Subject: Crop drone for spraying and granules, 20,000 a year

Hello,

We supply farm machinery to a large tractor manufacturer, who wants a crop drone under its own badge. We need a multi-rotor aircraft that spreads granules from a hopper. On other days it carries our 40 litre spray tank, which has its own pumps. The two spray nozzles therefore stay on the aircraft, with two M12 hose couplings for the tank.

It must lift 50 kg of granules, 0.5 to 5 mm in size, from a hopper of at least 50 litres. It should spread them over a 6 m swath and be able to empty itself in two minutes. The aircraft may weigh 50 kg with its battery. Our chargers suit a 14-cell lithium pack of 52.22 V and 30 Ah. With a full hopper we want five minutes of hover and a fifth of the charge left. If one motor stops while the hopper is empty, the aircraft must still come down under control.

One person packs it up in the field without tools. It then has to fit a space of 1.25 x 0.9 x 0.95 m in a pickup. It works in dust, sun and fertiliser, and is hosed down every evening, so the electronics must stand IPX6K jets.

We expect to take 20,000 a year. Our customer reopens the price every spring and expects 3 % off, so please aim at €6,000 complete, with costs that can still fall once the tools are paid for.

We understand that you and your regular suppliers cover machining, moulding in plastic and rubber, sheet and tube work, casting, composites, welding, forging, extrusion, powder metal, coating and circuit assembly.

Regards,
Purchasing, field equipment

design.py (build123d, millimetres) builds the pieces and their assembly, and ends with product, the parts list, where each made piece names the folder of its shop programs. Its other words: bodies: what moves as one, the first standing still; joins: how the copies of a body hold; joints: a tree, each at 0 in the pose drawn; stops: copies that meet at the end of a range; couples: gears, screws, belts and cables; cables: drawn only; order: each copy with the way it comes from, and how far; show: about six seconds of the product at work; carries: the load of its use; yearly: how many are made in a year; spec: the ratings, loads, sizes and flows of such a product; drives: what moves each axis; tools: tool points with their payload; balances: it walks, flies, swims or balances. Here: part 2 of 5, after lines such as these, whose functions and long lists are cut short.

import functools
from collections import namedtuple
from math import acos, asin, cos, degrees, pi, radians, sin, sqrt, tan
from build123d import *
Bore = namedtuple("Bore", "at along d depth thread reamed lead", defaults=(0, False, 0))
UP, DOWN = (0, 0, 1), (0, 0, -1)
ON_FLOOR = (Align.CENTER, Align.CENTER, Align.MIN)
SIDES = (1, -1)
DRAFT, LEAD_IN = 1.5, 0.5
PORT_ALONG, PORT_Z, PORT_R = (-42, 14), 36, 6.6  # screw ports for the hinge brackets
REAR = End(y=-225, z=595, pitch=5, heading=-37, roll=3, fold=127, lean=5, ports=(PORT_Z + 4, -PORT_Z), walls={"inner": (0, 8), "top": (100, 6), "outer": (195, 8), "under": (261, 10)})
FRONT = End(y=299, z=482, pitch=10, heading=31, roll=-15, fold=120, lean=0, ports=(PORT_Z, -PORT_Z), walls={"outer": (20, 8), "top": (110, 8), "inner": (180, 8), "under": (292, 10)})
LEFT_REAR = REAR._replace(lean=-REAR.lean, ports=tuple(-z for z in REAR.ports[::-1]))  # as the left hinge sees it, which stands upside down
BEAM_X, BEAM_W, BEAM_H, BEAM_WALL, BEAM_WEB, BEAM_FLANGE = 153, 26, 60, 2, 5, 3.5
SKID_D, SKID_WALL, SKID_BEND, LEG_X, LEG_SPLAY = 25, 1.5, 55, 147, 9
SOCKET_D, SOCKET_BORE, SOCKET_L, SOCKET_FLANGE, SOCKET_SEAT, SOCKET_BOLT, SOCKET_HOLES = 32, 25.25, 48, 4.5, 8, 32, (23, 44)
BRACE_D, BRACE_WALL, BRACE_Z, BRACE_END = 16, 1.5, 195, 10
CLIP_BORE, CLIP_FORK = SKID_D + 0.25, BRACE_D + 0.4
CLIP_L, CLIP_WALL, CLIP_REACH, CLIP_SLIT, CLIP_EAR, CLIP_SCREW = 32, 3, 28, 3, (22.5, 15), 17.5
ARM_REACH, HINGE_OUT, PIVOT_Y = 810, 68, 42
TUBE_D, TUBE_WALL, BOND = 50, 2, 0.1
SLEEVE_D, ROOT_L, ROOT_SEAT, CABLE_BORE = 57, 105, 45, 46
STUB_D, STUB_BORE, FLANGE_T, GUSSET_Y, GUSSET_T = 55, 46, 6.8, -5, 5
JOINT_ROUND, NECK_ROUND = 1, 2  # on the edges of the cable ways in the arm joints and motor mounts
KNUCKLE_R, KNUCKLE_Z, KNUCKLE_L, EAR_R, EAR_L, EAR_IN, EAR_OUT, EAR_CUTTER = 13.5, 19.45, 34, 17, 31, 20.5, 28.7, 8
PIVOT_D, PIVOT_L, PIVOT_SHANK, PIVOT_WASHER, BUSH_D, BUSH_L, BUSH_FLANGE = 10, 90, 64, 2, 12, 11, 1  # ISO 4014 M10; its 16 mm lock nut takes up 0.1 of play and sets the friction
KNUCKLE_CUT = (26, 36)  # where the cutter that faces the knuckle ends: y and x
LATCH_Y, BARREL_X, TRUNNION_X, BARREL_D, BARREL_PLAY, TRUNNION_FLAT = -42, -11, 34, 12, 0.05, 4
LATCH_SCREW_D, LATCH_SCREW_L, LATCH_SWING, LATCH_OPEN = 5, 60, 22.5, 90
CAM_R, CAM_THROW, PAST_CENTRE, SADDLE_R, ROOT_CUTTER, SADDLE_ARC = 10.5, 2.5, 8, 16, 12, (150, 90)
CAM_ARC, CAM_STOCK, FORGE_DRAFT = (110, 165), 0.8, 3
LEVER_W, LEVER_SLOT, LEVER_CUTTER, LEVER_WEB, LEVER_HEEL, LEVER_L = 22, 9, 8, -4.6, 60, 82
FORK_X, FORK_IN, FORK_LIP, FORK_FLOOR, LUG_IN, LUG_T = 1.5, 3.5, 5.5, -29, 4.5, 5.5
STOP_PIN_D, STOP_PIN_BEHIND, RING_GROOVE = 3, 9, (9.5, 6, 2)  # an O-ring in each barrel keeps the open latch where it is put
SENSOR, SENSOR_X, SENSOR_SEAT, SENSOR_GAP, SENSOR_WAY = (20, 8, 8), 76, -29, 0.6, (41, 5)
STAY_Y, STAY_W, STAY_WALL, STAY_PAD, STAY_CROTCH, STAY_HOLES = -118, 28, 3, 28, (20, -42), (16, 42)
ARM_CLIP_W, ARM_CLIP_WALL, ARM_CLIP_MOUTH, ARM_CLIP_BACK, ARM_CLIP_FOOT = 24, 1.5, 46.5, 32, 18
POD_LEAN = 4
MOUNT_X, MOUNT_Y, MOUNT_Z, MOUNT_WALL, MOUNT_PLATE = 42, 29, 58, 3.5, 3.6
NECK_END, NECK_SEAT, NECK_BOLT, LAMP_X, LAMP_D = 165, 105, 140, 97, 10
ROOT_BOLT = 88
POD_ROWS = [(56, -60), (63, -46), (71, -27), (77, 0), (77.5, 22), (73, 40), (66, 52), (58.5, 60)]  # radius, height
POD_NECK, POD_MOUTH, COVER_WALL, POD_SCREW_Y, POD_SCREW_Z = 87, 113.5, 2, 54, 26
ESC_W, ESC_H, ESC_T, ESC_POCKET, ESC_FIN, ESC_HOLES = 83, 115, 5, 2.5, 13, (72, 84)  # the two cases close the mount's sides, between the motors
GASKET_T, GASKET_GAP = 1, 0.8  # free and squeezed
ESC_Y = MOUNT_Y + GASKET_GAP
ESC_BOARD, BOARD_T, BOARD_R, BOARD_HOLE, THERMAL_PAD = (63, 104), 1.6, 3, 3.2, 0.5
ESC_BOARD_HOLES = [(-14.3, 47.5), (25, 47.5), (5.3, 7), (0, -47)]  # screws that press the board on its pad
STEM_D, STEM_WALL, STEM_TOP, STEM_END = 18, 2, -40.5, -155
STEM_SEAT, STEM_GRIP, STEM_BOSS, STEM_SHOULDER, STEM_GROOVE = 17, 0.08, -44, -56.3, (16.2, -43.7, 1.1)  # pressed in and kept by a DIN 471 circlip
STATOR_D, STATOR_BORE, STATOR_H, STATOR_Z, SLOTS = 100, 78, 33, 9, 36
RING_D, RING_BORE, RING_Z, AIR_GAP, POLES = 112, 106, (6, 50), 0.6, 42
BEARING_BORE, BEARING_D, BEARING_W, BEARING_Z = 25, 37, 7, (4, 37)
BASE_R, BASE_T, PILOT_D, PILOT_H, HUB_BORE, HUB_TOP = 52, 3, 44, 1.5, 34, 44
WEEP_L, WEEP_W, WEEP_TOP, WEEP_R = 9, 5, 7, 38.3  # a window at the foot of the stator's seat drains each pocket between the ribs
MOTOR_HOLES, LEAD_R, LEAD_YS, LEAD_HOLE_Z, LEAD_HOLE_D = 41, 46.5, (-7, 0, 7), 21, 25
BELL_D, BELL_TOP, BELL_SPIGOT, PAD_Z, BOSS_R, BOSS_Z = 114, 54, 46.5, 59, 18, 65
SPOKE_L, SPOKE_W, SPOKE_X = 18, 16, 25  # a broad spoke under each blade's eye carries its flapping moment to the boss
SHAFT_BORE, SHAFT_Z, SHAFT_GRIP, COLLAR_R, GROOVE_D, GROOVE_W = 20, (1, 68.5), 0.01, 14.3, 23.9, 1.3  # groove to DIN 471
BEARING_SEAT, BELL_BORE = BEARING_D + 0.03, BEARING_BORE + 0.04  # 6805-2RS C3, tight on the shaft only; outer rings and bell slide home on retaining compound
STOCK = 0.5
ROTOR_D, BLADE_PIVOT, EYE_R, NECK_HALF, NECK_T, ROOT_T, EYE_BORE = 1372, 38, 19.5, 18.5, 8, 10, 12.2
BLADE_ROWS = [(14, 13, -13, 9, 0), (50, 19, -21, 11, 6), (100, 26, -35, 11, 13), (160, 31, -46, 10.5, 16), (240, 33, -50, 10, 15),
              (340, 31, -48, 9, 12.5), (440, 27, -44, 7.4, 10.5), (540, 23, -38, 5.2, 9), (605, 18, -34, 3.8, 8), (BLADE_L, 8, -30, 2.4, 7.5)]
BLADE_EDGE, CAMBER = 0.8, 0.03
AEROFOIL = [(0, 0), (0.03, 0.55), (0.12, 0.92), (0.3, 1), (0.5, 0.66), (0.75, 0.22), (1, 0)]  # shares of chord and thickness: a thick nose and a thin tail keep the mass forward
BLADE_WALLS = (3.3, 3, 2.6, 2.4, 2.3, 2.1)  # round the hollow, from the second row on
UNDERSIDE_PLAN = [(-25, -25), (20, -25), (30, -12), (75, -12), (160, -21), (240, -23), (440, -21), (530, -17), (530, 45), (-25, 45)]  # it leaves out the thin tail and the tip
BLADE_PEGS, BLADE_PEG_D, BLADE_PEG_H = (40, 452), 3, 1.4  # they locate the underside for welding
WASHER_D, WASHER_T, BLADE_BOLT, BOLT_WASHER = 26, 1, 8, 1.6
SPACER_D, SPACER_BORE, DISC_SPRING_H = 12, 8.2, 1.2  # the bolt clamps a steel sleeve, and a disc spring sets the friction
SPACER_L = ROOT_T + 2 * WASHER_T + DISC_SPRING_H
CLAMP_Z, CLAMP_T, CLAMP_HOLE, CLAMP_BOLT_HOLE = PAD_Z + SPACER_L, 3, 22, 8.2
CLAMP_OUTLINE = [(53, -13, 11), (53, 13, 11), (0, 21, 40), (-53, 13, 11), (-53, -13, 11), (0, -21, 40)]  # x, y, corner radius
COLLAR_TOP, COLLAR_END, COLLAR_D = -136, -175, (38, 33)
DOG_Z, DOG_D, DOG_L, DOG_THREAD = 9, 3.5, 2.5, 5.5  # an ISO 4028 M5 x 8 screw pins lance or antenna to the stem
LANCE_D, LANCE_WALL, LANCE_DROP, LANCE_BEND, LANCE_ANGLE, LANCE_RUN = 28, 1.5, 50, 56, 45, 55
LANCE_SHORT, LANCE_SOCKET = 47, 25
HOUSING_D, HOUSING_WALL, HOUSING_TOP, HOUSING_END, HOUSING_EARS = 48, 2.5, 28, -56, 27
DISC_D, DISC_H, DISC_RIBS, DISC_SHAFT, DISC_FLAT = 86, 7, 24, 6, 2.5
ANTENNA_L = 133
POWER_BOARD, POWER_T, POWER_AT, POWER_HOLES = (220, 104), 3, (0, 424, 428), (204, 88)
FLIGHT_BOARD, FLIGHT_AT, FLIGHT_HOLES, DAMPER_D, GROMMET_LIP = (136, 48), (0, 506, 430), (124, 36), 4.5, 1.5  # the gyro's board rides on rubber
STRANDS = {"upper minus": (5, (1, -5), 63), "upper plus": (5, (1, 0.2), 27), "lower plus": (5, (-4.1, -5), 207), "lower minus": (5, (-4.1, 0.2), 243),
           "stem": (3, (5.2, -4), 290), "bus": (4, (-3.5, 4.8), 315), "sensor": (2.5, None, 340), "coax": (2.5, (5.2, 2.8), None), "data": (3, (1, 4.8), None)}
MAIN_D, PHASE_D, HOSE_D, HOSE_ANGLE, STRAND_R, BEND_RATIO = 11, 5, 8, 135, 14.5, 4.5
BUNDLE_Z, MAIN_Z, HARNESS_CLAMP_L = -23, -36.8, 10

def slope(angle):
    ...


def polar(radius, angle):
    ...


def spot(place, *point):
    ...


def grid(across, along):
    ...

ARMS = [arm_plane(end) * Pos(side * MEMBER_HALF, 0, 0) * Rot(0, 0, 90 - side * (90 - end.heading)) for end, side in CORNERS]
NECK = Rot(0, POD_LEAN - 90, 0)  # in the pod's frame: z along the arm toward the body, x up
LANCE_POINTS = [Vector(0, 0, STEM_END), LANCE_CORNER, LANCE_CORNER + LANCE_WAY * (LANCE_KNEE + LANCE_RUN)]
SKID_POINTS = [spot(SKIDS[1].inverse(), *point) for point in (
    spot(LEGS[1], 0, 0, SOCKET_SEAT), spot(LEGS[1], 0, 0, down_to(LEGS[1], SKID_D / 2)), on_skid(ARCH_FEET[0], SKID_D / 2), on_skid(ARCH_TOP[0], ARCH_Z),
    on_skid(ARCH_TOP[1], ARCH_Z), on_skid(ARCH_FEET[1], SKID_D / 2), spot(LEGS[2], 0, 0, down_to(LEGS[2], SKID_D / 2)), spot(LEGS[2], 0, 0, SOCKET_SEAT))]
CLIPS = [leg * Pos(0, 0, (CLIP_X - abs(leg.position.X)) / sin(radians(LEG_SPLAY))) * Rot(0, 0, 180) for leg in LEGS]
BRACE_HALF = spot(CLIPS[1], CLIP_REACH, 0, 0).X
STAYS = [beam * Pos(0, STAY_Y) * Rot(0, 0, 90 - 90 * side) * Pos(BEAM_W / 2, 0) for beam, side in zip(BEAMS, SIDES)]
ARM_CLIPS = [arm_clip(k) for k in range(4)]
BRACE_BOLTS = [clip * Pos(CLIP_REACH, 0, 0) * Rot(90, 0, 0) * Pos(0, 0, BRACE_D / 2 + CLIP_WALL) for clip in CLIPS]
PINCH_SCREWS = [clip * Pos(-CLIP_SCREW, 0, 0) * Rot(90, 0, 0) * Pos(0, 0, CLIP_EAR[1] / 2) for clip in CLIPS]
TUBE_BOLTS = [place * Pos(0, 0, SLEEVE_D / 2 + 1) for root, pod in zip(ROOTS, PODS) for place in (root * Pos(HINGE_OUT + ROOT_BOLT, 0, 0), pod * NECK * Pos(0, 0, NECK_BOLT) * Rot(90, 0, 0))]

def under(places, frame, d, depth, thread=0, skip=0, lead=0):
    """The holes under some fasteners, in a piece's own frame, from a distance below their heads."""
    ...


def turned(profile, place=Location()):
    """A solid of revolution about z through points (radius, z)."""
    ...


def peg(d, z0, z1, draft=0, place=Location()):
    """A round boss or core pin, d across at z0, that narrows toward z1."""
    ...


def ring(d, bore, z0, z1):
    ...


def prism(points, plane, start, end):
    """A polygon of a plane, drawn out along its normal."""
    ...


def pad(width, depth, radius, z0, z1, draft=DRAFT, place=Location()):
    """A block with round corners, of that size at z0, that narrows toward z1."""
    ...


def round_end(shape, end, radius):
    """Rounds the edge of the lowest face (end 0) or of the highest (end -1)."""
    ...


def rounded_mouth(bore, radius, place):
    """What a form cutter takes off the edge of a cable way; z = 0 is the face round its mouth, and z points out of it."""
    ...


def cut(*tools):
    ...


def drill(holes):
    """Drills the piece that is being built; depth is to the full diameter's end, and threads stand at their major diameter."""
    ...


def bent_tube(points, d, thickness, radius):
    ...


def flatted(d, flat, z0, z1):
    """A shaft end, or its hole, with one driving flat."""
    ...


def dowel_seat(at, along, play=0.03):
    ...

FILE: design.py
SKID_HOLES = [Bore(top + down * (SOCKET_BOLT - SOCKET_SEAT) - down.cross(Vector(1, 0, 0)) * SKID_D / 2, down.cross(Vector(1, 0, 0)), 6.2, SKID_D + 2)
              for top, corner in (SKID_POINTS[:2], SKID_POINTS[:-3:-1]) for down in [(corner - top).normalized()]]


def make_skid():
    with BuildPart() as skid:
        add(bent_tube(SKID_POINTS, SKID_D, SKID_WALL, SKID_BEND))
        drill(SKID_HOLES)
    return skid.part


CLIP_HOLES = [*under(BRACE_BOLTS[:1], CLIPS[0], 5.5, BRACE_D + 8),
              *under(PINCH_SCREWS[:1], CLIPS[0], 4.5, 6.5), *under(PINCH_SCREWS[:1], CLIPS[0], 4, 10, 8, (CLIP_EAR[1] + CLIP_SLIT) / 2)]
BRACE_HOLES = [Bore((s * BRACE_HALF, 0, BRACE_D / 2), DOWN, 5.5, BRACE_D + 2) for s in SIDES]


def clip_section():
    """A ring round the leg, with a fork for the brace and an ear for the pinch screw."""
    with BuildSketch() as section:
        Circle(SKID_D / 2 + CLIP_WALL)
        Rectangle(CLIP_REACH + 9, BRACE_D + 2 * CLIP_WALL, align=(Align.MIN, Align.CENTER))
        Rectangle(*CLIP_EAR, align=(Align.MAX, Align.CENTER))
        with Locations((SKID_D / 2 + CLIP_WALL, 0)):
            Rectangle(CLIP_REACH, CLIP_FORK, align=(Align.MIN, Align.CENTER), mode=Mode.SUBTRACT)
        fillet(section.vertices(), 1)
        Circle(SKID_D / 2 - 0.3, mode=Mode.SUBTRACT)
    return section.face()


def make_brace_clip():
    with BuildPart() as clip:
        extrude(clip_section(), CLIP_L / 2, both=True)
        Box(CLIP_REACH, CLIP_SLIT, CLIP_L, align=(Align.MAX, Align.CENTER, Align.CENTER), mode=Mode.SUBTRACT)
        cut(peg(CLIP_BORE, -CLIP_L, CLIP_L), peg(CLIP_BORE + 2 * LEAD_IN, CLIP_L / 2, CLIP_L / 2 - 1, 45))
        drill(CLIP_HOLES)
    return clip.part


def make_brace():
    with BuildPart() as brace:
        with BuildSketch(Plane.YZ):
            Circle(BRACE_D / 2)
            Circle(BRACE_D / 2 - BRACE_WALL, mode=Mode.SUBTRACT)
        extrude(amount=BRACE_HALF + BRACE_END, both=True)
        drill(BRACE_HOLES)
    return brace.part


# Arm hinge and latch
ALONG_X = Rot(0, 90, 0)
EAR_CUTS = [(y, s * z) for s in SIDES for y, z in ((27.5, EAR_IN - EAR_CUTTER / 2), (26, EAR_OUT + EAR_CUTTER / 2))]
BARREL, TRUNNION = Pos(BARREL_X, LATCH_Y), Pos(TRUNNION_X, LATCH_Y)
LATCH_SCREW = TRUNNION * Pos(TRUNNION_FLAT, 0) * ALONG_X
CAM = Pos(*polar(CAM_THROW, 180 + PAST_CENTRE))
SADDLE = TRUNNION * CAM * Pos(SADDLE_R - CAM_R, 0)
STOP_PINS = [BARREL * Rot(0, 0, -swing) * Pos(-STOP_PIN_BEHIND, side * (LATCH_SCREW_D + STOP_PIN_D + 0.1) / 2) for swing, side in zip((LATCH_SWING, 0), SIDES)]
ARM_SENSOR = Pos(SENSOR_X, SENSOR_SEAT) * Rot(90 - DRAFT, 0, 0) * Pos(0, (LEVER_W + LEVER_SLOT) / 4)
SENSOR_BUSH = Pos(SENSOR_WAY[0], -SLEEVE_D / 2) * Rot(90, 0, 0)


def flange_plane(end):
    """The bracket's face on the cross member: x along the member's end, z out of it."""
    nx, ny = polar(1, abs(end.heading))
    return Plane(Rot(-end.lean, 0, 0) * Plane((-HINGE_OUT, 0, 0), x_dir=(-ny, nx, 0), z_dir=(nx, ny, 0)).location)


def bracket_holes(end):
    face, lug = flange_plane(end), LUG_IN + LUG_T
    places = [face.from_local_coords((u, z, 0)) for u in PORT_ALONG for z in end.ports]
    holes = [Bore(at, face.z_dir, 6.6, FLANGE_T + 0.5) for at in places] + [dowel_seat(at, face.z_dir) for at in places]
    holes += [Bore((0, PIVOT_Y, EAR_OUT), DOWN, PIVOT_D + 0.03, 2 * EAR_OUT + 3, reamed=True, lead=LEAD_IN), Bore((0, PIVOT_Y, -EAR_OUT), UP, PIVOT_D, 1, lead=LEAD_IN)]
    holes += [Bore(spot(pin, 0, 0, lug), DOWN, STOP_PIN_D - 0.02, 2 * lug + 3, reamed=True) for pin in STOP_PINS]
    return holes + [Bore(spot(BARREL, 0, 0, lug), DOWN, BARREL_D, 2 * lug + 3, reamed=True, lead=LEAD_IN)]


def fold_stop(end):
    return (KNUCKLE_R - EAR_R * cos(radians(end.fold))) / sin(radians(end.fold))


def bracket_body(end, inset):
    """The stub, and beside it the box whose corner stops the folded arm; inset, the room inside both."""
    width, back = PIVOT_Y + EAR_R - inset, -125
    box = pad(2 * (EAR_OUT + 0.85 - inset), width, 0.8 * inset, -fold_stop(end) - inset, back, -1, ALONG_X * Pos(0, width / 2))
    return peg(STUB_D - 2 * inset, 0, back, -1, ALONG_X * Rot(0, 0, -90)) + box


def ear_cores(end):
    return [pad(3.4, 21, 1, -fold_stop(end) - 6, 8 - fold_stop(end), 1, ALONG_X * Pos(s * (EAR_IN + 3), PIVOT_Y - 1)) for s in SIDES]


def cast_bracket(end):
    face, outline = flange_plane(end), [(-56, 17), (-48, 43), (24, 43), (82, 35)]
    with BuildPart() as bracket:
        with BuildSketch(face) as flange:
            Polygon(*[(u, port - s * (z - PORT_Z)) for s, port in zip(SIDES, end.ports[::-1]) for u, z in outline[::s]], align=None)
            fillet(flange.vertices(), 6)
        with BuildSketch(face.location * Pos(face.x_dir.X * FLANGE_T / face.z_dir.X, 0, FLANGE_T)):
            add(flange.sketch_local)
            offset(amount=-0.15)
        loft()
        add(bracket_body(end, 0))
        with BuildPart():  # the pivot's ears, the latch's lugs and the stub's gussets
            with BuildSketch():
                with BuildLine():
                    eye = CenterArc((0, PIVOT_Y), EAR_R - 0.7, -90, 180)
                    Polyline(eye @ 1, (-EAR_L, PIVOT_Y + EAR_R - 0.2), (-EAR_L, PIVOT_Y - EAR_R + 0.2), eye @ 0)
                make_face()
            extrude(amount=EAR_OUT + 4)
            add(prism([(EAR_R, EAR_IN - 0.15), (EAR_R, EAR_OUT + 0.1), (-EAR_L, EAR_OUT + 0.55), (-EAR_L, EAR_IN - 0.6)], Plane.XZ, -70, 0), mode=Mode.INTERSECT)
            add(pad(LUG_T, 30, 0, -0.5, -60, -0.7, ALONG_X * Pos(-LUG_IN - LUG_T / 2, LATCH_Y + 5)))
            with BuildSketch(Plane.XZ.offset(-GUSSET_Y)):
                Polygon((-12, 26), (-80, 26), (-80, 42), (-54, 42), align=None)
            gusset = extrude(amount=GUSSET_T, both=True, mode=Mode.PRIVATE)
            add(gusset & pad(100, GUSSET_T - 1, 0, -10, -80, -0.7, ALONG_X * Pos(0, GUSSET_Y)))
            mirror(about=Plane.XY)
        split(bisect_by=face)
        cut(bracket_body(end, (STUB_D - STUB_BORE) / 2), *ear_cores(end))
    return bracket.part


def hinge_bracket(end):
    with BuildPart() as bracket:
        add(cast_bracket(end))
        with BuildSketch(Plane.YZ.offset(-EAR_R)):
            with Locations(*[(y + 30, z) for y, z in EAR_CUTS]):
                SlotCenterToCenter(60, EAR_CUTTER)
        extrude(amount=2 * EAR_R, mode=Mode.SUBTRACT)
        cut(rounded_mouth(STUB_BORE, JOINT_ROUND, ALONG_X))
        drill(bracket_holes(end))
    return bracket.part


def make_rear_bracket():
    return hinge_bracket(REAR)


def make_left_rear_bracket():
    return hinge_bracket(LEFT_REAR)


def make_front_bracket():
    return hinge_bracket(FRONT)


ROOT_HOLES = [Bore((0, PIVOT_Y, KNUCKLE_Z), DOWN, BUSH_D, 2 * KNUCKLE_Z + 3, reamed=True, lead=LEAD_IN), Bore((0, PIVOT_Y, -KNUCKLE_Z), UP, BUSH_D - 0.2, 1, lead=LEAD_IN + 0.1),
              Bore((SENSOR_WAY[0], -SLEEVE_D / 2, 0), (0, 1, 0), SENSOR_WAY[1], 7),
              *(Bore((ROOT_BOLT, 0, s * (SLEEVE_D / 2 + 1)), (0, 0, -s), 5.2, 7) for s in SIDES)]


def sleeve_core(mouth, seat, end, flare, place):
    """The room of a tube's seat, with stock for boring, and of the cable way behind it."""
    step = seat + STOCK
    return turned([(0, mouth + 1), (TUBE_D / 2 - 0.3, mouth + 1), (TUBE_D / 2 - 1.3, step), (CABLE_BORE / 2, step), (CABLE_BORE / 2 + flare, end), (0, end)], place)


def cast_arm_root():
    flank, top = PIVOT_Y + KNUCKLE_R, KNUCKLE_Z + STOCK
    with BuildPart() as root:
        with BuildSketch():
            with BuildLine():
                CenterArc((0, PIVOT_Y), KNUCKLE_R, 90, 180)
                Polyline((0, PIVOT_Y - KNUCKLE_R), (1, PIVOT_Y - KNUCKLE_R), (1, 16), (66, 16), (KNUCKLE_L, flank), (0, flank))
            make_face()
        extrude(amount=top, both=True, taper=DRAFT)
        with BuildSketch(Plane.XY.offset(top)) as pocket:  # three ribs lead the arm's 290 N m into the pivot
            Polygon((6.5, 12), (36, 12), (6.5, 34.5), align=None)
            Polygon((45, 12), (61, 12), (KNUCKLE_L - 3, flank - 6), (7, flank - 6), (11.5, 44), (11, 38), align=None)
            fillet(pocket.vertices(), 1.8)
        mirror(extrude(amount=1.5 - top, taper=2, mode=Mode.SUBTRACT), Plane.XY, mode=Mode.SUBTRACT)
        add(turned([(0, 0), (SLEEVE_D / 2, 0), (SLEEVE_D / 2, ROOT_L - 3), (SLEEVE_D / 2 - 1.2, ROOT_L), (0, ROOT_L)], ALONG_X))
        with BuildSketch() as fork:
            face, end = SADDLE.position.X - SADDLE_R + 2.2, SADDLE.position.Y - FORK_LIP
            Polygon((FORK_X, -22), (FORK_X + 0.4, -34), (FORK_X + 8, end), (face - 0.4, end), (face + 0.3, -22), align=None)
            fillet([v for v in fork.vertices() if v.X < face - 1 and v.Y < -30], 5)
        extrude(amount=LEVER_W / 2, both=True, taper=DRAFT)
        cut(prism([(FORK_FLOOR, FORK_IN), (-50, FORK_IN + 0.6), (-50, -FORK_IN - 0.6), (FORK_FLOOR, -FORK_IN)], Plane.YZ, 0, TRUNNION_X))
        add(pad(SENSOR[0] + 2, 8, 0, 0, LEVER_W / 2, place=Pos(SENSOR_X, SENSOR_SEAT + 4)))
        add([peg(13, s * 24, s * (SLEEVE_D / 2 + 1), 5, Pos(ROOT_BOLT, 0)) for s in SIDES])
        cut(sleeve_core(ROOT_L, ROOT_SEAT, -1, 1.1, ALONG_X))
        cut(*[peg(BUSH_D - 0.5, s * top, 0, DRAFT, Pos(0, PIVOT_Y)) for s in SIDES])
    return root.part


def tube_seat(mouth, seat, place):
    return turned([(0, seat), (TUBE_D / 2, seat), (TUBE_D / 2, mouth - 0.6), (TUBE_D / 2 + 0.6, mouth), (0, mouth)], place)


def make_arm_root():
    with BuildPart() as root:
        add(cast_arm_root())
        cut(tube_seat(ROOT_L, ROOT_SEAT, ALONG_X), rounded_mouth(CABLE_BORE + 2, JOINT_ROUND, Rot(0, -90, 0)))
        with BuildSketch(Plane.YZ.offset(KNUCKLE_CUT[1])):
            with Locations(*[(KNUCKLE_CUT[0] + 30, s * (KNUCKLE_Z + ROOT_CUTTER / 2)) for s in SIDES]):
                SlotCenterToCenter(60, ROOT_CUTTER)
        extrude(amount=-60, mode=Mode.SUBTRACT)
        cut(arc_cut(SADDLE, SADDLE_R - ROOT_CUTTER / 2, SADDLE_ARC))  # the cam's saddle, whose lip keeps the screw in the fork
        drill(ROOT_HOLES)
    return root.part


LEVER_HOLES = [Bore((0, 0, LEVER_W / 2), DOWN, BARREL_D, LEVER_W + 3, reamed=True, lead=LEAD_IN)]
BARREL_HOLES = [Bore((BARREL_D / 2, 0, 0), (-1, 0, 0), LATCH_SCREW_D, BARREL_D + 4, BARREL_D + 2)]
TRUNNION_HOLES = [Bore((TRUNNION_FLAT, 0, 0), (-1, 0, 0), LATCH_SCREW_D + 0.2, BARREL_D)]


def forged_lever():
    """About the trunnion: the cam, and a handle that covers the sensor, with a heel that stops on the root."""
    heel = LEVER_SLOT / 2 * slope(FORGE_DRAFT) - sqrt(SLEEVE_D ** 2 - LEVER_SLOT ** 2) / 2 - LATCH_Y
    back, flag = LEVER_WEB - 2.5, SENSOR_SEAT - SENSOR[2] - SENSOR_GAP - LATCH_Y
    with BuildPart() as lever:
        with BuildSketch() as plan:
            Polygon((-2, -CAM_R), (10, -CAM_R), (34, back), (LEVER_L, back), (LEVER_L, back + 6), (LEVER_HEEL + 4, flag - 2), (LEVER_HEEL + 3, heel),
                    (LEVER_HEEL - 3, heel), (LEVER_HEEL - 4, flag), (-2, flag), align=None)
            fillet([v for v in plan.vertices() if v.X > 0], 2.5)
            with Locations(CAM):
                Circle(CAM_R + CAM_STOCK)
        extrude(amount=LEVER_W / 2)
        draft([face for face in lever.faces() if abs(face.normal_at().Z) < 0.5], Plane.XY, FORGE_DRAFT)
        mirror(about=Plane.XY)
    return lever.part


def arc_cut(centre, radius, arc):
    """What a cutter sweeps along an arc, over the lever's width."""
    with BuildPart() as swept:
        with BuildSketch():
            with BuildLine(mode=Mode.PRIVATE):
                path = CenterArc(centre.position, radius, *arc)
            SlotArc(path, ROOT_CUTTER)
        extrude(amount=LEVER_W / 2 + 1, both=True)
    return swept.part


def make_latch_lever():
    with BuildPart() as lever:
        add(forged_lever())
        cut(arc_cut(CAM, CAM_R + ROOT_CUTTER / 2, CAM_ARC))
        for end, floor in ((LATCH_SCREW_D / 2, -CAM_R - 1), (LEVER_L + LEVER_CUTTER, LEVER_WEB)):  # a slot whose end stops the open lever, and a channel for the screw's head and key
            with BuildSketch(Plane.XZ.offset(-floor)):
                with Locations((end, 0)):
                    RectangleRounded(2 * LEVER_L, LEVER_SLOT, LEVER_CUTTER / 2, align=(Align.MAX, Align.CENTER))
            extrude(amount=-3 * CAM_R, mode=Mode.SUBTRACT)
        drill(LEVER_HOLES)
    return lever.part


def barrel_blank():
    groove, z, width = RING_GROOVE
    with BuildPart() as blank:
        Cylinder((BARREL_D - BARREL_PLAY) / 2, LEVER_W)
        chamfer(blank.edges().sort_by(Axis.Z)[0], LEAD_IN)
        cut(ring(BARREL_D, groove, z, z + width))
    return blank.part


def make_latch_barrel():
    with BuildPart() as barrel:
        add(barrel_blank())
        drill(BARREL_HOLES)
    return barrel.part


def make_latch_trunnion():
    with BuildPart() as trunnion:
        add(barrel_blank())
        with Locations((TRUNNION_FLAT, 0)):  # seat for the screw's head
            Box(BARREL_D, BARREL_D, LEVER_SLOT, align=(Align.MIN, Align.CENTER, Align.CENTER), mode=Mode.SUBTRACT)
        drill(TRUNNION_HOLES)
    return trunnion.part


def make_o_ring(bore, cord):
    with BuildPart() as seal:
        Torus((bore + cord) / 2, cord / 2)
    return seal.part


def make_pivot_bush():
    with BuildPart() as bush:
        add([ring(BUSH_D + 0.05, PIVOT_D + 0.05, -BUSH_L, 0), ring(18, PIVOT_D + 0.05, 0, BUSH_FLANGE)])
        ends = bush.faces().sort_by(Axis.Z)
        chamfer(ends[0].outer_wire().edges() + ends[-1].edges(), LEAD_IN)
    return bush.part


def make_arm_sensor():
    """An inductive switch on the root, which the lever covers only when the arm is out and locked"""
    with BuildPart() as sensor:
        Box(*SENSOR, align=ON_FLOOR)
    return sensor.part


def make_arm_tube(arm):
    """Its bolt holes set the pod's roll."""
    with BuildPart() as tube:
        add(ring(TUBE_D - 2 * BOND, TUBE_D - 2 * TUBE_WALL, HINGE_OUT + ROOT_SEAT, ARM_REACH - NECK_SEAT).moved(ALONG_X))
        drill(under(TUBE_BOLTS[2 * arm:2 * arm + 2], ARMS[arm], 5.2, SLEEVE_D))
    return tube.part


# Stowage
STAY_PADS = [spot(STAYS[0].inverse() * clip, -ARM_CLIP_BACK, 0, 0) for clip in ARM_CLIPS[1:3]]


def stay_pins():
    """The cores of the clips' pilot holes, and those of the foot's screw holes."""
    return ([peg(2.85, 1, -10, 0.5, Pos(at) * ALONG_X) for at in STAY_PADS],
            [peg(4, -1, STAY_WALL + 1, 1, Pos(0, y, z - BEAM_H / 2) * ALONG_X) for y, z in grid(*STAY_HOLES)])


def make_arm_stay():
    """A web with a flange round its edge, save in the crotch; x = 0 is the beam's side and z = 0 its top."""
    tips = [(at.X, at.Z + s * STAY_PAD / 2) for at in STAY_PADS for s in SIDES][::-1]
    with BuildPart() as stay:
        with BuildSketch(Plane.XZ) as outline:
            Polygon((0, 0), (0, -BEAM_H), *tips[:2], STAY_CROTCH, *tips[2:], align=None)
            fillet([v for v in outline.vertices() if all(abs(v.Y - z) > 0.1 for _, z in tips[1:3])], 1.5 * STAY_WALL)
        extrude(amount=STAY_W / 2, both=True, taper=0.6)
        with BuildPart(mode=Mode.SUBTRACT) as pockets:
            with BuildSketch(Plane.XZ.offset(STAY_WALL / 2)) as room:
                Polygon((0, 0), (0, -BEAM_H), *tips, align=None)
                offset(amount=-STAY_WALL, kind=Kind.INTERSECTION)
                fillet(room.vertices(), 2)
            extrude(amount=STAY_W / 2, taper=-0.6)
            fillet(pockets.faces().sort_by(Axis.Y)[-1].edges(), STAY_WALL / 2)
            mirror(about=Plane.XZ)
        add([peg(7, -1, -12, place=Pos(at) * ALONG_X * Rot(0, 0, 45)) for at in STAY_PADS])
        cut(*sum(stay_pins(), []))
    return stay.part


def make_arm_clip():
    """Its jaws spread 1.7 mm each, and take the tube with about 60 N."""
    bore, lip = TUBE_D / 2 - 0.3, ARM_CLIP_MOUTH / 2
    throat = sqrt(bore ** 2 - lip ** 2)
    with BuildPart() as clip:
        with BuildSketch():
            for grown, mode in ((ARM_CLIP_WALL, Mode.ADD), (0, Mode.SUBTRACT)):
                Circle(bore + grown, mode=mode)
                RectangleRounded(ARM_CLIP_BACK - ARM_CLIP_WALL + grown, ARM_CLIP_FOOT + 2 * grown, 2 + grown, align=(Align.MAX, Align.CENTER), mode=mode)
                Polygon(*[(throat + x, -s * (lip + 1.1 * grown + x / 2)) for s in SIDES for x in (-5, 10)[::s]], align=None, mode=mode)
            split(bisect_by=Plane.YZ.offset(throat + 9), keep=Keep.BOTTOM)
        extrude(amount=ARM_CLIP_W / 2, both=True)
        cut(peg(3.9, -ARM_CLIP_BACK, 0, place=ALONG_X))
    return clip.part


# Motor pod
MOUNT_TAPS = [Bore((x, s * MOUNT_Y, z), (0, -s, 0), 4, 13, 10) for s in SIDES for x, z in grid(*ESC_HOLES)]
MOUNT_HOLES = [Bore(spot(NECK, 0, s * (SLEEVE_D / 2 + 1), z), (0, -s, 0), d, 9) for s in SIDES for z, d in ((NECK_BOLT, 5.2), (LAMP_X, LAMP_D))]
MOUNT_HOLES += [Bore((MOUNT_X, 0, s * LEAD_HOLE_Z), (-1, 0, 0), LEAD_HOLE_D, 5) for s in SIDES]
MOTOR_TAP, MOTOR_DRILL = 12, 14
STEM_CORE = Pos(0, 0, (STEM_BOSS - MOUNT_Z) / 2) * Rot(0, POD_LEAN, 0)
NECK_INSIDE = MOUNT_X - MOUNT_WALL - 0.65  # where the neck opens into the mount, whose wall is thicker in the middle by its draft
NECK_MOUTH = Pos(-NECK_INSIDE, 0, NECK_INSIDE * slope(POD_LEAN)) * ALONG_X


def mount_cores():
    return sleeve_core(NECK_END, NECK_SEAT, 33, -1.1, NECK), peg(STEM_SEAT - 1.8, -10, 10, DRAFT, STEM_CORE)


def cast_motor_mount():
    inside = MOUNT_Z - MOUNT_PLATE
    with BuildPart() as mount:
        with BuildSketch(Plane.XZ):
            RectangleRounded(2 * MOUNT_X, 2 * (MOUNT_Z + 0.7), 5)
        extrude(amount=MOUNT_Y, both=True, taper=1)
        add(turned([(0, 30), (SLEEVE_D / 2, 30), (SLEEVE_D / 2, NECK_END - 3), (SLEEVE_D / 2 - 1.2, NECK_END), (0, NECK_END)], NECK))
        with BuildSketch(Plane.XZ):  # gusset under the neck
            Polygon((-40, -56), (-40, -20), (8 - NECK_END, -12), (8 - NECK_END, -18), align=None)
        extrude(amount=2, both=True, taper=5)
        for side in SIDES:
            add([peg(d, 22, SLEEVE_D / 2 + 1, 5, NECK * Pos(0, 0, z) * Rot(90 * side, 0, 0)) for z, d in ((NECK_BOLT, 13), (LAMP_X, 17))])
        with BuildSketch(Plane.XZ.offset(MOUNT_Y)) as opening:
            Rectangle(2 * (MOUNT_X - MOUNT_WALL), 2 * inside)
            with Locations(*grid(MOTOR_HOLES, 2 * inside)):
                SlotOverall(13, 6.6, rotation=90, mode=Mode.SUBTRACT)
            with Locations(*grid(ESC_HOLES[0] + 6, ESC_HOLES[1])):
                SlotOverall(12.6, 6.6, mode=Mode.SUBTRACT)
            fillet([v for v in opening.vertices() if abs(v.X) > MOUNT_X - MOUNT_WALL - 0.1 or abs(v.Y) > inside - 0.1], 1.5)
        mirror(extrude(amount=-MOUNT_Y, taper=1.2, mode=Mode.SUBTRACT), Plane.XZ, mode=Mode.SUBTRACT)
        add(peg(STEM_D + 7, -MOUNT_Z, STEM_BOSS))
        cut(*mount_cores())
    return mount.part


def make_motor_mount():
    with BuildPart() as mount:
        add(cast_motor_mount())
        for side in SIDES:
            cut(peg(150, side * MOUNT_Z, side * (MOUNT_Z + 2)), peg(PILOT_D, side * (MOUNT_Z - PILOT_H - 0.2), side * (MOUNT_Z + 1)))
            drill([Bore((x, y, side * MOUNT_Z), (0, 0, -side), 5, MOTOR_DRILL, MOTOR_TAP) for x, y in grid(MOTOR_HOLES, MOTOR_HOLES)])
        cut(tube_seat(NECK_END, NECK_SEAT, NECK), peg(STEM_SEAT, -MOUNT_Z, STEM_BOSS + 1))
        cut(rounded_mouth(CABLE_BORE - 2.4, NECK_ROUND, NECK_MOUTH))
        drill(MOUNT_TAPS + MOUNT_HOLES)
    return mount.part


STEM_SCREW = Pos(STEM_D / 2 + DOG_THREAD, 0, COLLAR_TOP - DOG_Z) * ALONG_X
STEM_HOLES = under([STEM_SCREW], Location(), DOG_D + 0.1, 3, skip=DOG_THREAD)


def make_stem():
    bore, seat, outside, (groove, z, width) = STEM_D / 2 - STEM_WALL, (STEM_SEAT + STEM_GRIP) / 2, STEM_D / 2, STEM_GROOVE
    with BuildPart() as stem:
        add(turned([(bore, STEM_END), (outside - 0.5, STEM_END), (outside, STEM_END + 0.5), (outside, STEM_SHOULDER), (seat, STEM_SHOULDER), (seat, STEM_TOP - 0.5),
                    (seat - 0.5, STEM_TOP), (bore, STEM_TOP)]))
        cut(ring(STEM_D, groove, z, z + width))
        drill(STEM_HOLES)
    return stem.part


def make_stem_bush():
    with BuildPart() as bush:
        add([ring(STEM_D - 2 * STEM_WALL + 0.2, 12.2, -6, 0), ring(STEM_SEAT, 12.2, 0, 1.5)])
    return bush.part


def make_harness_clamp():
    """A rubber plug against the tube bolt. The finished leads snap in through its slits, which take a bead of sealant, and it comes out through the pod"""
    with BuildPart() as clamp:
        add(peg(TUBE_D - 2 * TUBE_WALL + 0.6, 0, HARNESS_CLAMP_L, 1))
        for d, _, angle in (*STRANDS.values(), (HOSE_D, None, HOSE_ANGLE)):
            if angle:
                place = Rot(0, 0, 90 - angle) * Pos(STRAND_R, 0)
                cut(peg(d, 0, HARNESS_CLAMP_L, -0.6, place), pad(10, 1.2, 0, 0, HARNESS_CLAMP_L, -0.6, place * Pos(5, 0)))
    return clamp.part


def make_thermal_pad():
    return bare_board(ESC_BOARD, ESC_BOARD_HOLES, THERMAL_PAD)

def make_controller_gasket():
    with BuildPart() as gasket:
        add(pad(ESC_W, ESC_H, 6, 0, GASKET_T))
        cut(pad(ESC_BOARD[0] + 1.4, ESC_BOARD[1] + 1.4, 2, GASKET_T, 0), *[peg(4.2, GASKET_T, 0, DRAFT, Pos(x, y)) for x, y in grid(*ESC_HOLES)])
    return gasket.part


ESC_DRILLED = [Bore((0, s * POD_SCREW_Z, POD_SCREW_Y - ESC_Y), DOWN, 3, 11, 8) for s in SIDES] + [Bore((x, -y, ESC_POCKET), UP, 3, 8, 7) for x, y in ESC_BOARD_HOLES]


def make_controller_case(drilled=True):
    with BuildPart() as case:
        add(pad(ESC_W, ESC_H, 6, 0, ESC_T))
        add([pad(2.4, ESC_HOLES[1], 0, ESC_T, ESC_FIN, 3, Pos(7 * k, 0)) for k in range(-4, 5)])
        add([peg(6.5, ESC_T, ESC_FIN, 3, Pos(x, -y)) for x, y in ESC_BOARD_HOLES])
        add([peg(8, ESC_T, POD_SCREW_Y - ESC_Y, DRAFT, Pos(0, s * POD_SCREW_Z)) for s in SIDES])
        cut(pad(ESC_BOARD[0] + 1.4, ESC_BOARD[1] + 1.4, 2, 0, ESC_POCKET, 5))
        cut(*[peg(4.9, ESC_T, 0, 3, Pos(x, y)) for x, y in grid(*ESC_HOLES)])
        drill(ESC_DRILLED * drilled)
    return case.part


def bare_board(size, holes=(), thickness=BOARD_T, hole=BOARD_HOLE):
    with BuildPart() as board:
        with BuildSketch():
            RectangleRounded(*size, BOARD_R)
            for at in holes:
                with Locations(at):
                    Circle(hole / 2, mode=Mode.SUBTRACT)
        extrude(amount=thickness)
    return board.part


def make_controller_board():
    return bare_board(ESC_BOARD, ESC_BOARD_HOLES)


def make_power_board():
    return bare_board(POWER_BOARD, grid(*POWER_HOLES), POWER_T)


def make_flight_board():
    return bare_board(FLIGHT_BOARD, grid(*FLIGHT_HOLES), hole=DAMPER_D)


TOWARD_Y = Rot(-90, 0, 0)


def pod_body(inset):
    """The egg round the motor mount, with its neck and screw wells; inset, it runs out past the open ends."""
    past = 3 * bool(inset)
    with BuildPart() as body:
        with BuildSketch(Plane.YZ.rotated((0, 0, 180))):
            with BuildLine():
                skin = Spline(*POD_ROWS, mode=Mode.PRIVATE)
                points = [skin @ (k / 10) + (skin % (k / 10)).rotate(Axis.Z, 90) * inset for k in range(11)]
                side = Spline(points[0] - (skin % 0) * past, *points[1:-1], points[-1] + (skin % 1) * past)
                Polyline(side @ 1, (0, (side @ 1).Y), (0, (side @ 0).Y), side @ 0)
            make_face()
        revolve(axis=Axis.Z)
        add(turned([(0, 50), (41 - inset, 50), (32 - inset - past / 4, POD_NECK + past), (0, POD_NECK + past)], NECK * Rot(0, 0, -90)))
        fillet(body.edges(Select.NEW), 3 + inset)
        well = round_end(peg(8 + 2 * inset, POD_SCREW_Y + COVER_WALL - inset, 85, -2), 0, 1 + inset)
        cut(*[well.moved(Pos(0, 0, s * POD_SCREW_Z) * TOWARD_Y) for s in SIDES])
        if inset == COVER_WALL:
            fillet(body.edges(Select.NEW), 1)
    return body.part


def pod_vents():
    """The screws' holes, and slots that lead the rotor's wash over the controller's fins"""
    slots = [pad(3, 13, 1, 48, 85, -3.5, Pos(x, 0, z) * TOWARD_Y) for x in (-24, -14, 14, 24) for z in (36, -30)]
    return slots + [peg(3.4, POD_SCREW_Y, POD_SCREW_Y + 3, -3, Pos(0, 0, s * POD_SCREW_Z) * TOWARD_Y) for s in SIDES]


def gusset_slot():
    return pad(100, 60, 0, -1, 2.6, 5, Pos(-80, 0, -40) * TOWARD_Y)


@functools.cache
def make_left_pod_cover():
    with BuildPart() as cover:
        add(pod_body(0))
        cut(pod_body(COVER_WALL))
        cut(peg(POD_MOUTH, MOUNT_Z - 3, MOUNT_Z + 3, place=Rot(0, 0, -90)))
        split(bisect_by=Plane.XZ, keep=Keep.BOTTOM)
        cut(gusset_slot(), *pod_vents())
    return cover.part


def make_right_pod_cover():
    with BuildPart() as cover:
        add(make_left_pod_cover().mirror(Plane.XZ))
    return cover.part


def make_arm_lamp():
    with BuildPart() as lamp:
        add([peg(LAMP_D - 0.1, -8, 0), peg(15, 0, 4)])
        fillet(lamp.edges().sort_by(Axis.Z)[-1], 3)
    return lamp.part


# Motor
BASE_HOLES = [Bore((x, y, 0), UP, 5.5, BASE_T + 0.5) for x, y in grid(MOTOR_HOLES, MOTOR_HOLES)]
BASE_CORE_Z = 24
BASE_RIBS = [Rot(0, 0, 22.5 + 90 * k) for k in range(4)]


def weep_cores():
    return [pad(WEEP_L, WEEP_W, 2, -1, WEEP_TOP, 3, rib * Rot(0, 0, 45) * Pos(WEEP_R, 0)) for rib in BASE_RIBS]


def cast_motor_base():
    seat, bore, top = STATOR_BORE / 2, HUB_BORE / 2, STATOR_Z + STATOR_H
    with BuildPart() as base:
        add(turned([(bore - 0.4, -PILOT_H - STOCK), (PILOT_D / 2 + 0.4, -PILOT_H - STOCK), (PILOT_D / 2 + 0.6, -STOCK), (BASE_R + 0.1, -STOCK), (BASE_R - 0.1, BASE_T),
                    (seat + 1.8, BASE_T), (seat + 1.5, STATOR_Z + STOCK), (seat + 1, STATOR_Z + STOCK), (seat + 0.3, top), (seat - 2, top), (seat - 3.2, BASE_T),
                    (22.4, BASE_T), (21.4, HUB_TOP + STOCK), (bore - 0.4, HUB_TOP + STOCK), (bore - 1.1, BASE_CORE_Z)]))
        add([pad(16, 2.8, 0, BASE_T, 26, 1.2, rib * Pos(29, 0)) for rib in BASE_RIBS])
        cut(*weep_cores())
        cut(*[peg(7, BASE_T, -1, 3, Pos(*polar(LEAD_R, a))) for a in range(30, 331, 30)])  # cooling air
        cut(pad(20, 2 * LEAD_YS[-1] + PHASE_D + 3, 3.5, BASE_T, -1, 3, Pos(BASE_R, 0)))  # open way for the phase leads
    return base.part


def make_motor_base():
    seat, bore, race = STATOR_BORE / 2, HUB_BORE / 2, BEARING_SEAT / 2
    low, high = BEARING_Z[0] + BEARING_W, BEARING_Z[1]
    with BuildPart() as base:
        add(cast_motor_base())
        cut(turned([(0, -5), (60, -5), (60, 0), (PILOT_D / 2 - 0.03, 0), (PILOT_D / 2 - 0.03, -PILOT_H), (race + 0.5, -PILOT_H), (race, 0.5 - PILOT_H), (race, low), (bore, low),
                    (bore, high), (race, high), (race, HUB_TOP - 0.5), (race + 0.5, HUB_TOP), (30, HUB_TOP), (30, 50), (0, 50)]))
        cut(turned([(seat - 0.02, STATOR_Z), (45, STATOR_Z), (45, 45), (seat - 3.52, 45), (seat - 0.02, STATOR_Z + STATOR_H - 0.5)]))
        drill(BASE_HOLES)
    return base.part


def make_stator():
    with BuildPart() as stator:
        with BuildSketch(Plane.XY.offset(STATOR_Z)):
            Circle(STATOR_D / 2)
            Circle(STATOR_BORE / 2, mode=Mode.SUBTRACT)
            with PolarLocations(STATOR_D / 2, SLOTS):
                Rectangle(2.6, 2, mode=Mode.SUBTRACT)
        extrude(amount=STATOR_H)
        chamfer(stator.edges().filter_by(GeomType.CIRCLE).group_by(SortBy.RADIUS)[0], 0.5)
        add(ring(STATOR_D - 3.4, STATOR_BORE + 5, STATOR_Z - 3.5, STATOR_Z + STATOR_H + 3.5))  # end windings
    return stator.part


def make_magnet_ring():
    with BuildPart() as rotor:
        with BuildSketch(Plane.XY.offset(STATOR_Z)):
            Circle(RING_BORE / 2 + 1)
            Circle(STATOR_D / 2 + AIR_GAP, mode=Mode.SUBTRACT)
            with PolarLocations(STATOR_D / 2, POLES):
                Rectangle(5.4, 1.2, mode=Mode.SUBTRACT)
        extrude(amount=STATOR_H)
        add(turned([(RING_BORE / 2, RING_Z[0]), (RING_D / 2, RING_Z[0]), (RING_D / 2, RING_Z[1]), (RING_BORE / 2 + 0.5, RING_Z[1]), (RING_BORE / 2, RING_Z[1] - 0.5)]))
    return rotor.part


BELL_HOLES = [Bore((s * BLADE_PIVOT, 0, PAD_Z), DOWN, BLADE_BOLT, 17.5, 15) for s in SIDES]
BELL_UNDER = RING_Z[1] + 1


def cast_motor_bell():
    rim, spigot, bore = RING_D / 2, RING_BORE / 2, BEARING_BORE / 2
    with BuildPart() as bell:
        add(turned([(bore - 0.5, HUB_TOP - STOCK), (16.5, HUB_TOP - STOCK), (17, BELL_UNDER), (spigot - 3, BELL_UNDER), (spigot - 2.6, BELL_SPIGOT), (spigot + 0.4, BELL_SPIGOT),
                    (spigot + 0.6, RING_Z[1] - STOCK), (rim + 1.4, RING_Z[1] - STOCK), (rim + 1.5, BELL_UNDER), (rim + 1.3, BELL_TOP - 1.5), (rim - 1, BELL_TOP),
                    (BOSS_R + 3, BELL_TOP), (BOSS_R + 0.7, PAD_Z - 1), (BOSS_R + 0.4, BOSS_Z + STOCK), (bore - 0.5, BOSS_Z + STOCK), (bore - 1, BELL_UNDER)]))
        for side in SIDES:
            pivot = Pos(side * BLADE_PIVOT, 0)
            add([peg(21, BELL_TOP - 1, PAD_Z + STOCK, 8, pivot), peg(16, BELL_UNDER + 1, BELL_SPIGOT + 0.5, 5, pivot)])
            add(pad(SPOKE_L, SPOKE_W, 0, BELL_TOP - 1, PAD_Z - 1.5, 5, Pos(side * SPOKE_X, 0)))
            cut(peg(5, BELL_UNDER, PAD_Z + 1, -3, pivot), peg(5, BELL_UNDER, BELL_SPIGOT, -3, pivot))
            cut(*[peg(20, BELL_TOP + 1, BELL_UNDER, 5, Pos(*polar(36, side * a))) for a in (50, 90, 130)])  # cooling air
    return bell.part


def make_motor_bell():
    spigot, bore = RING_BORE / 2 - 0.02, BELL_BORE / 2
    with BuildPart() as bell:
        add(cast_motor_bell())
        cut(turned([(0, 40), (20, 40), (20, HUB_TOP + 1), (COLLAR_R + 1, HUB_TOP + 1), (COLLAR_R, HUB_TOP), (bore + 0.4, HUB_TOP), (bore, HUB_TOP + 0.4), (bore, BOSS_Z),
                    (BOSS_R, BOSS_Z), (BOSS_R, PAD_Z), (55, PAD_Z), (55, 70), (0, 70)]))
        cut(turned([(spigot - 1.5, BELL_SPIGOT - 1), (62, BELL_SPIGOT - 1), (62, RING_Z[1]), (spigot, RING_Z[1]), (spigot, BELL_SPIGOT + 0.5)]))
        cut(ring(RING_D + 10, BELL_D, BELL_SPIGOT, BOSS_Z))
        drill(BELL_HOLES)
    return bell.part


def make_motor_shaft():
    journal, bore, (foot, top) = (BEARING_BORE + SHAFT_GRIP) / 2, SHAFT_BORE / 2, SHAFT_Z
    with BuildPart() as shaft:
        add(turned([(bore, foot), (COLLAR_R, foot), (COLLAR_R, BEARING_Z[0]), (journal, BEARING_Z[0]), (journal, top - 0.5), (journal - 0.5, top), (bore, top)]))
        cut(ring(30, GROOVE_D, BOSS_Z, BOSS_Z + GROOVE_W))
    return shaft.part


def make_inner_ring(d, bore, width):
    with BuildPart() as race:
        add(ring(d, bore, 0, width))
        chamfer(race.edges().filter_by(GeomType.CIRCLE).group_by(SortBy.RADIUS)[0], 0.3)
    return race.part


def make_outer_ring(d, bore, width):
    with BuildPart() as race:
        add(ring(d, bore, 0, width))
        chamfer(race.edges().filter_by(GeomType.CIRCLE).group_by(SortBy.RADIUS)[-1], 0.3)
    return race.part


def make_circlip(groove, thickness):
    with BuildPart() as clip:
        with BuildSketch():
            Circle(0.65 * groove)
            Circle(groove / 2, mode=Mode.SUBTRACT)
            Rectangle(3, groove, align=(Align.CENTER, Align.MIN), mode=Mode.SUBTRACT)
        extrude(amount=thickness)
    return clip.part


# Rotor
def camber_line(leading, trailing, thickness, pitch):
    """Stations along an aerofoil's chord, as (y, z, half thickness)."""
    chord, stations = leading - trailing, []
    for t, share in AEROFOIL:
        y, arch = leading - t * chord, 4 * CAMBER * min(pitch / 8, 1) * chord * t * (1 - t)
        stations.append((y, y * slope(pitch) + arch, (BLADE_EDGE + (thickness - BLADE_EDGE) * share) / 2))
    return stations


def blade_section(x, *row):
    """A cambered aerofoil with a small land at each edge."""
    upper, lower = ([Vector(x, y, z + side * half) for y, z, half in camber_line(*row)] for side in SIDES)
    steps = list(range(len(upper)))
    return Wire([Edge.make_spline(upper, parameters=steps), Edge.make_line(upper[-1], lower[-1]), Edge.make_spline(lower[::-1], parameters=steps), Edge.make_line(lower[0], upper[0])])


def under_camber(lift=0):
    """All that lies under the camber line."""
    sections = []
    for x, *row in BLADE_ROWS:
        line = [Vector(x, y, z + lift) for y, z, _ in camber_line(*row)]
        ahead, behind = (edge + (edge - inner).normalized() * 8 for edge, inner in ((line[0], line[2]), (line[-1], line[-2])))
        sections.append(Wire.make_polygon([(x, 80, ahead.Z), ahead, *line[2:-1], behind, (x, -100, behind.Z), (x, -100, -70), (x, 80, -70)]))
    return Solid.make_loft(sections).fuse(Solid.extrude(Face(sections[0]), (-70, 0, 0)), Solid.extrude(Face(sections[-1]), (40, 0, 0)))


def blade_room(grown=0):
    """The hollow behind the solid nose."""
    sections = []
    for (x, *row), skin in zip(BLADE_ROWS[1:], BLADE_WALLS):
        line, x = camber_line(*row)[2:5], x + grown * (x - BLADE_ROWS[4][0]) / 200
        upper, lower = ([Vector(x, y, z + side * (half - skin + grown)) for y, z, half in line] for side in SIDES)
        ahead, behind = (Vector(x, y + side * (0.8 + grown), z + 0.1) for side, (y, z, _) in zip(SIDES, line[::2]))
        ends = [Edge.make_line(a, b) for a, b in ((upper[-1], behind), (behind, lower[-1]), (lower[0], ahead), (ahead, upper[0]))]
        sections.append(Wire([Edge.make_spline(upper, parameters=[0, 1, 2]), *ends[:2], Edge.make_spline(lower[::-1], parameters=[0, 1, 2]), *ends[2:]]))
    return Solid.make_loft(sections)


def blade_pegs(play):
    pegs = []
    for x in BLADE_PEGS:
        near, far = next(pair for pair in zip(BLADE_ROWS, BLADE_ROWS[1:]) if pair[1][0] > x)
        y, z, _ = camber_line(*[a + (b - a) * (x - near[0]) / (far[0] - near[0]) for a, b in zip(near[1:], far[1:])])[3]
        pegs.append(peg(BLADE_PEG_D + play, z + 1, z - BLADE_PEG_H - 2 * play, 3, Pos(x, y)))
    return pegs


@functools.cache
def whole_blade():
    with BuildPart() as blade:
        with BuildSketch():
            Circle(EYE_R)
            split(bisect_by=Plane.YZ.offset(0.5 - EYE_R))  # flat for the gate
        extrude(amount=ROOT_T / 2, both=True, taper=DRAFT)
        with BuildSketch() as neck:
            Polygon((0, -NECK_HALF), (16, -NECK_HALF), (34, -8), (34, 8), (16, NECK_HALF), (0, NECK_HALF), align=None)
            fillet(neck.vertices().filter_by_position(Axis.X, 1, 40), 8)
        extrude(amount=NECK_T / 2, both=True, taper=DRAFT)
        add(Solid.make_loft([blade_section(*row) for row in BLADE_ROWS]))
        cut(*[peg(EYE_BORE, 0, side * ROOT_T, -0.6) for side in SIDES])
    return blade.part


def underside_reach():
    return under_camber() & prism(UNDERSIDE_PLAN, Plane.XY, -30, 30)


@functools.cache
def make_ccw_blade():
    with BuildPart() as blade:
        add(whole_blade())
        cut(underside_reach())
        cut(blade_room())
        add(blade_pegs(0))
    return blade.part


@functools.cache
def make_ccw_blade_underside():
    with BuildPart() as underside:
        add(whole_blade())
        add(underside_reach(), mode=Mode.INTERSECT)
        cut(blade_room(), *blade_pegs(0.1))
    return underside.part


def make_cw_blade_underside():
    with BuildPart() as underside:
        add(make_ccw_blade_underside().mirror(Plane.XZ))
    return underside.part


def make_cw_blade():
    with BuildPart() as blade:
        add(make_ccw_blade().mirror(Plane.XZ))
    return blade.part


def make_blade_washer():
    with BuildPart() as washer:
        add(ring(WASHER_D, SPACER_D + 0.3, 0, WASHER_T))
    return washer.part


def make_blade_sleeve():
    with BuildPart() as sleeve:
        add(ring(SPACER_D, SPACER_BORE, 0, SPACER_L))
        chamfer(sleeve.faces().sort_by(Axis.Z)[-1].outer_wire().edges(), 0.3)
    return sleeve.part


def make_blade_spring():
    """1.6 high when free; its rim presses the washer with about 450 N."""
    with BuildPart() as spring:
        add(turned([(12.5, -0.15), (12.5, 0.55), (6.1, DISC_SPRING_H), (6.1, DISC_SPRING_H - 0.7)]))
    return spring.part


def make_blade_clamp():
    with BuildPart() as clamp:
        with BuildSketch() as plate:
            Polygon(*[(x, y) for x, y, _ in CLAMP_OUTLINE], align=None)
            for x, y, radius in CLAMP_OUTLINE:
                fillet(plate.vertices().sort_by_distance((x, y, 0))[0], radius)
            Circle(CLAMP_HOLE / 2, mode=Mode.SUBTRACT)
            with GridLocations(2 * BLADE_PIVOT, 0, 2, 1):
                Circle(CLAMP_BOLT_HOLE / 2, mode=Mode.SUBTRACT)
        extrude(amount=CLAMP_T)
    return clamp.part


# Lance, atomizer and link antenna
COLLAR_HOLES = [Bore((COLLAR_D[0] / 2, 0, COLLAR_TOP - DOG_Z), (-1, 0, 0), 5, 14, 12.5)]
LANCE_ENTRY = Rot(0, LANCE_ANGLE, 0)
HOUSING_HOLES = [Bore((0, s * HOUSING_EARS, HOUSING_END), UP, 2.3, 12) for s in SIDES]


def make_lance_collar():
    stem, lance = STEM_D / 2 + 0.05, LANCE_D / 2 + BOND
    with BuildPart() as collar:
        add(turned([(stem, COLLAR_TOP), (COLLAR_D[0] / 2, COLLAR_TOP), (COLLAR_D[0] / 2, STEM_END), (COLLAR_D[1] / 2, COLLAR_END), (lance + 0.5, COLLAR_END),
                    (lance, COLLAR_END + 0.5), (lance, STEM_END), (stem, STEM_END)]))
        drill(COLLAR_HOLES)
    return collar.part


def make_lance():
    return bent_tube(LANCE_POINTS, LANCE_D, LANCE_WALL, LANCE_BEND)


def housing_body(inset):
    """The motor's cup and the lance's socket; inset, the room inside, which runs out past both mouths."""
    cup, mouth, past = HOUSING_D / 2 - inset, LANCE_SHORT + LANCE_SOCKET, bool(inset)
    seat = LANCE_D / 2 + BOND + HOUSING_WALL - inset
    with BuildPart() as body:
        add(turned([(0, HOUSING_END - past), (cup, HOUSING_END - past), (cup - 1, HOUSING_TOP - 2 - inset), (0, HOUSING_TOP - inset)], Rot(0, 0, -90)))
        fillet(body.edges().filter_by(GeomType.CIRCLE).sort_by(Axis.Z)[-1], 5 - inset)
        add(turned([(0, 0), (seat - 1.7, 0), (seat - 1.7, LANCE_SHORT - 0.5), (seat, LANCE_SHORT), (seat, mouth + past), (0, mouth + past)], LANCE_ENTRY * Rot(0, 0, -90)))
    return body.part


def make_left_atomizer_shell(drilled=True):
    with BuildPart() as shell:
        add(housing_body(0))
        add(pad(5.2, 11, 1, HOUSING_D / 2 - 1, HOUSING_EARS + 3, 1, Pos(0, 0, HOUSING_END + 5.5) * TOWARD_Y))
        cut(housing_body(HOUSING_WALL))
        split(bisect_by=Plane.ZX)
        drill(HOUSING_HOLES[:1] * drilled)
    return shell.part


def make_right_atomizer_shell(drilled=True):
    with BuildPart() as shell:
        add(make_left_atomizer_shell(drilled).mirror(Plane.XZ))
    return shell.part


def make_atomizer_motor():
    """z = 0 is its flange's seat; the liquid passes down a pipe beside the shaft."""
    with BuildPart() as motor:
        add([peg(HOUSING_D, -3, 0), pad(8, 2 * HOUSING_EARS + 8, 3.9, -3, 0, 0), peg(HOUSING_D - 2 * HOUSING_WALL - 0.4, 0, 3), peg(36, 0, 28), peg(6, -6, 34, place=Pos(-10, 0))])
        cut(peg(8.2, -4, 24), peg(4, -7, 35, place=Pos(-10, 0)), *[peg(3.2, -4, 1, place=Pos(0, s * HOUSING_EARS)) for s in SIDES])
    return motor.part


def make_atomizer_shaft():
    with BuildPart() as shaft:
        add([peg(8, -7, 23.8), flatted(DISC_SHAFT - 0.1, DISC_FLAT - 0.05, -6.8 - 2 * DISC_H, -7)])
        cut(peg(3, -7 - 2 * DISC_H, -12))
    return shaft.part


def make_atomizer_disc():
    with BuildPart() as disc:
        add([peg(DISC_D, 0, 1.8, 2), peg(11, 0, DISC_H, 2)])
        add([pad(24, 1.3, 0, 1.8, 4.4, 3, Rot(0, 0, k * 360 / DISC_RIBS) * Pos(DISC_D / 2 - 13, 0)) for k in range(DISC_RIBS)])
        cut(flatted(DISC_SHAFT, DISC_FLAT, 0, DISC_H), *[peg(3, 0, 2, place=Pos(*polar(10, a))) for a in (60, 180, 300)])
    return disc.part


def make_link_antenna():
    with BuildPart() as antenna:
        add(turned([(STEM_D / 2 + BOND, 0), (14.5, 0), (14.5, -16), (12, -26), (9, -45), (6, 3 - ANTENNA_L), (4, -ANTENNA_L), (0, -ANTENNA_L),
                    (0, STEM_END - COLLAR_TOP), (STEM_D / 2 + BOND, STEM_END - COLLAR_TOP)]))
        cut(peg(5, 0, 16, place=Pos(0, 0, -DOG_Z) * ALONG_X))
    return antenna.part
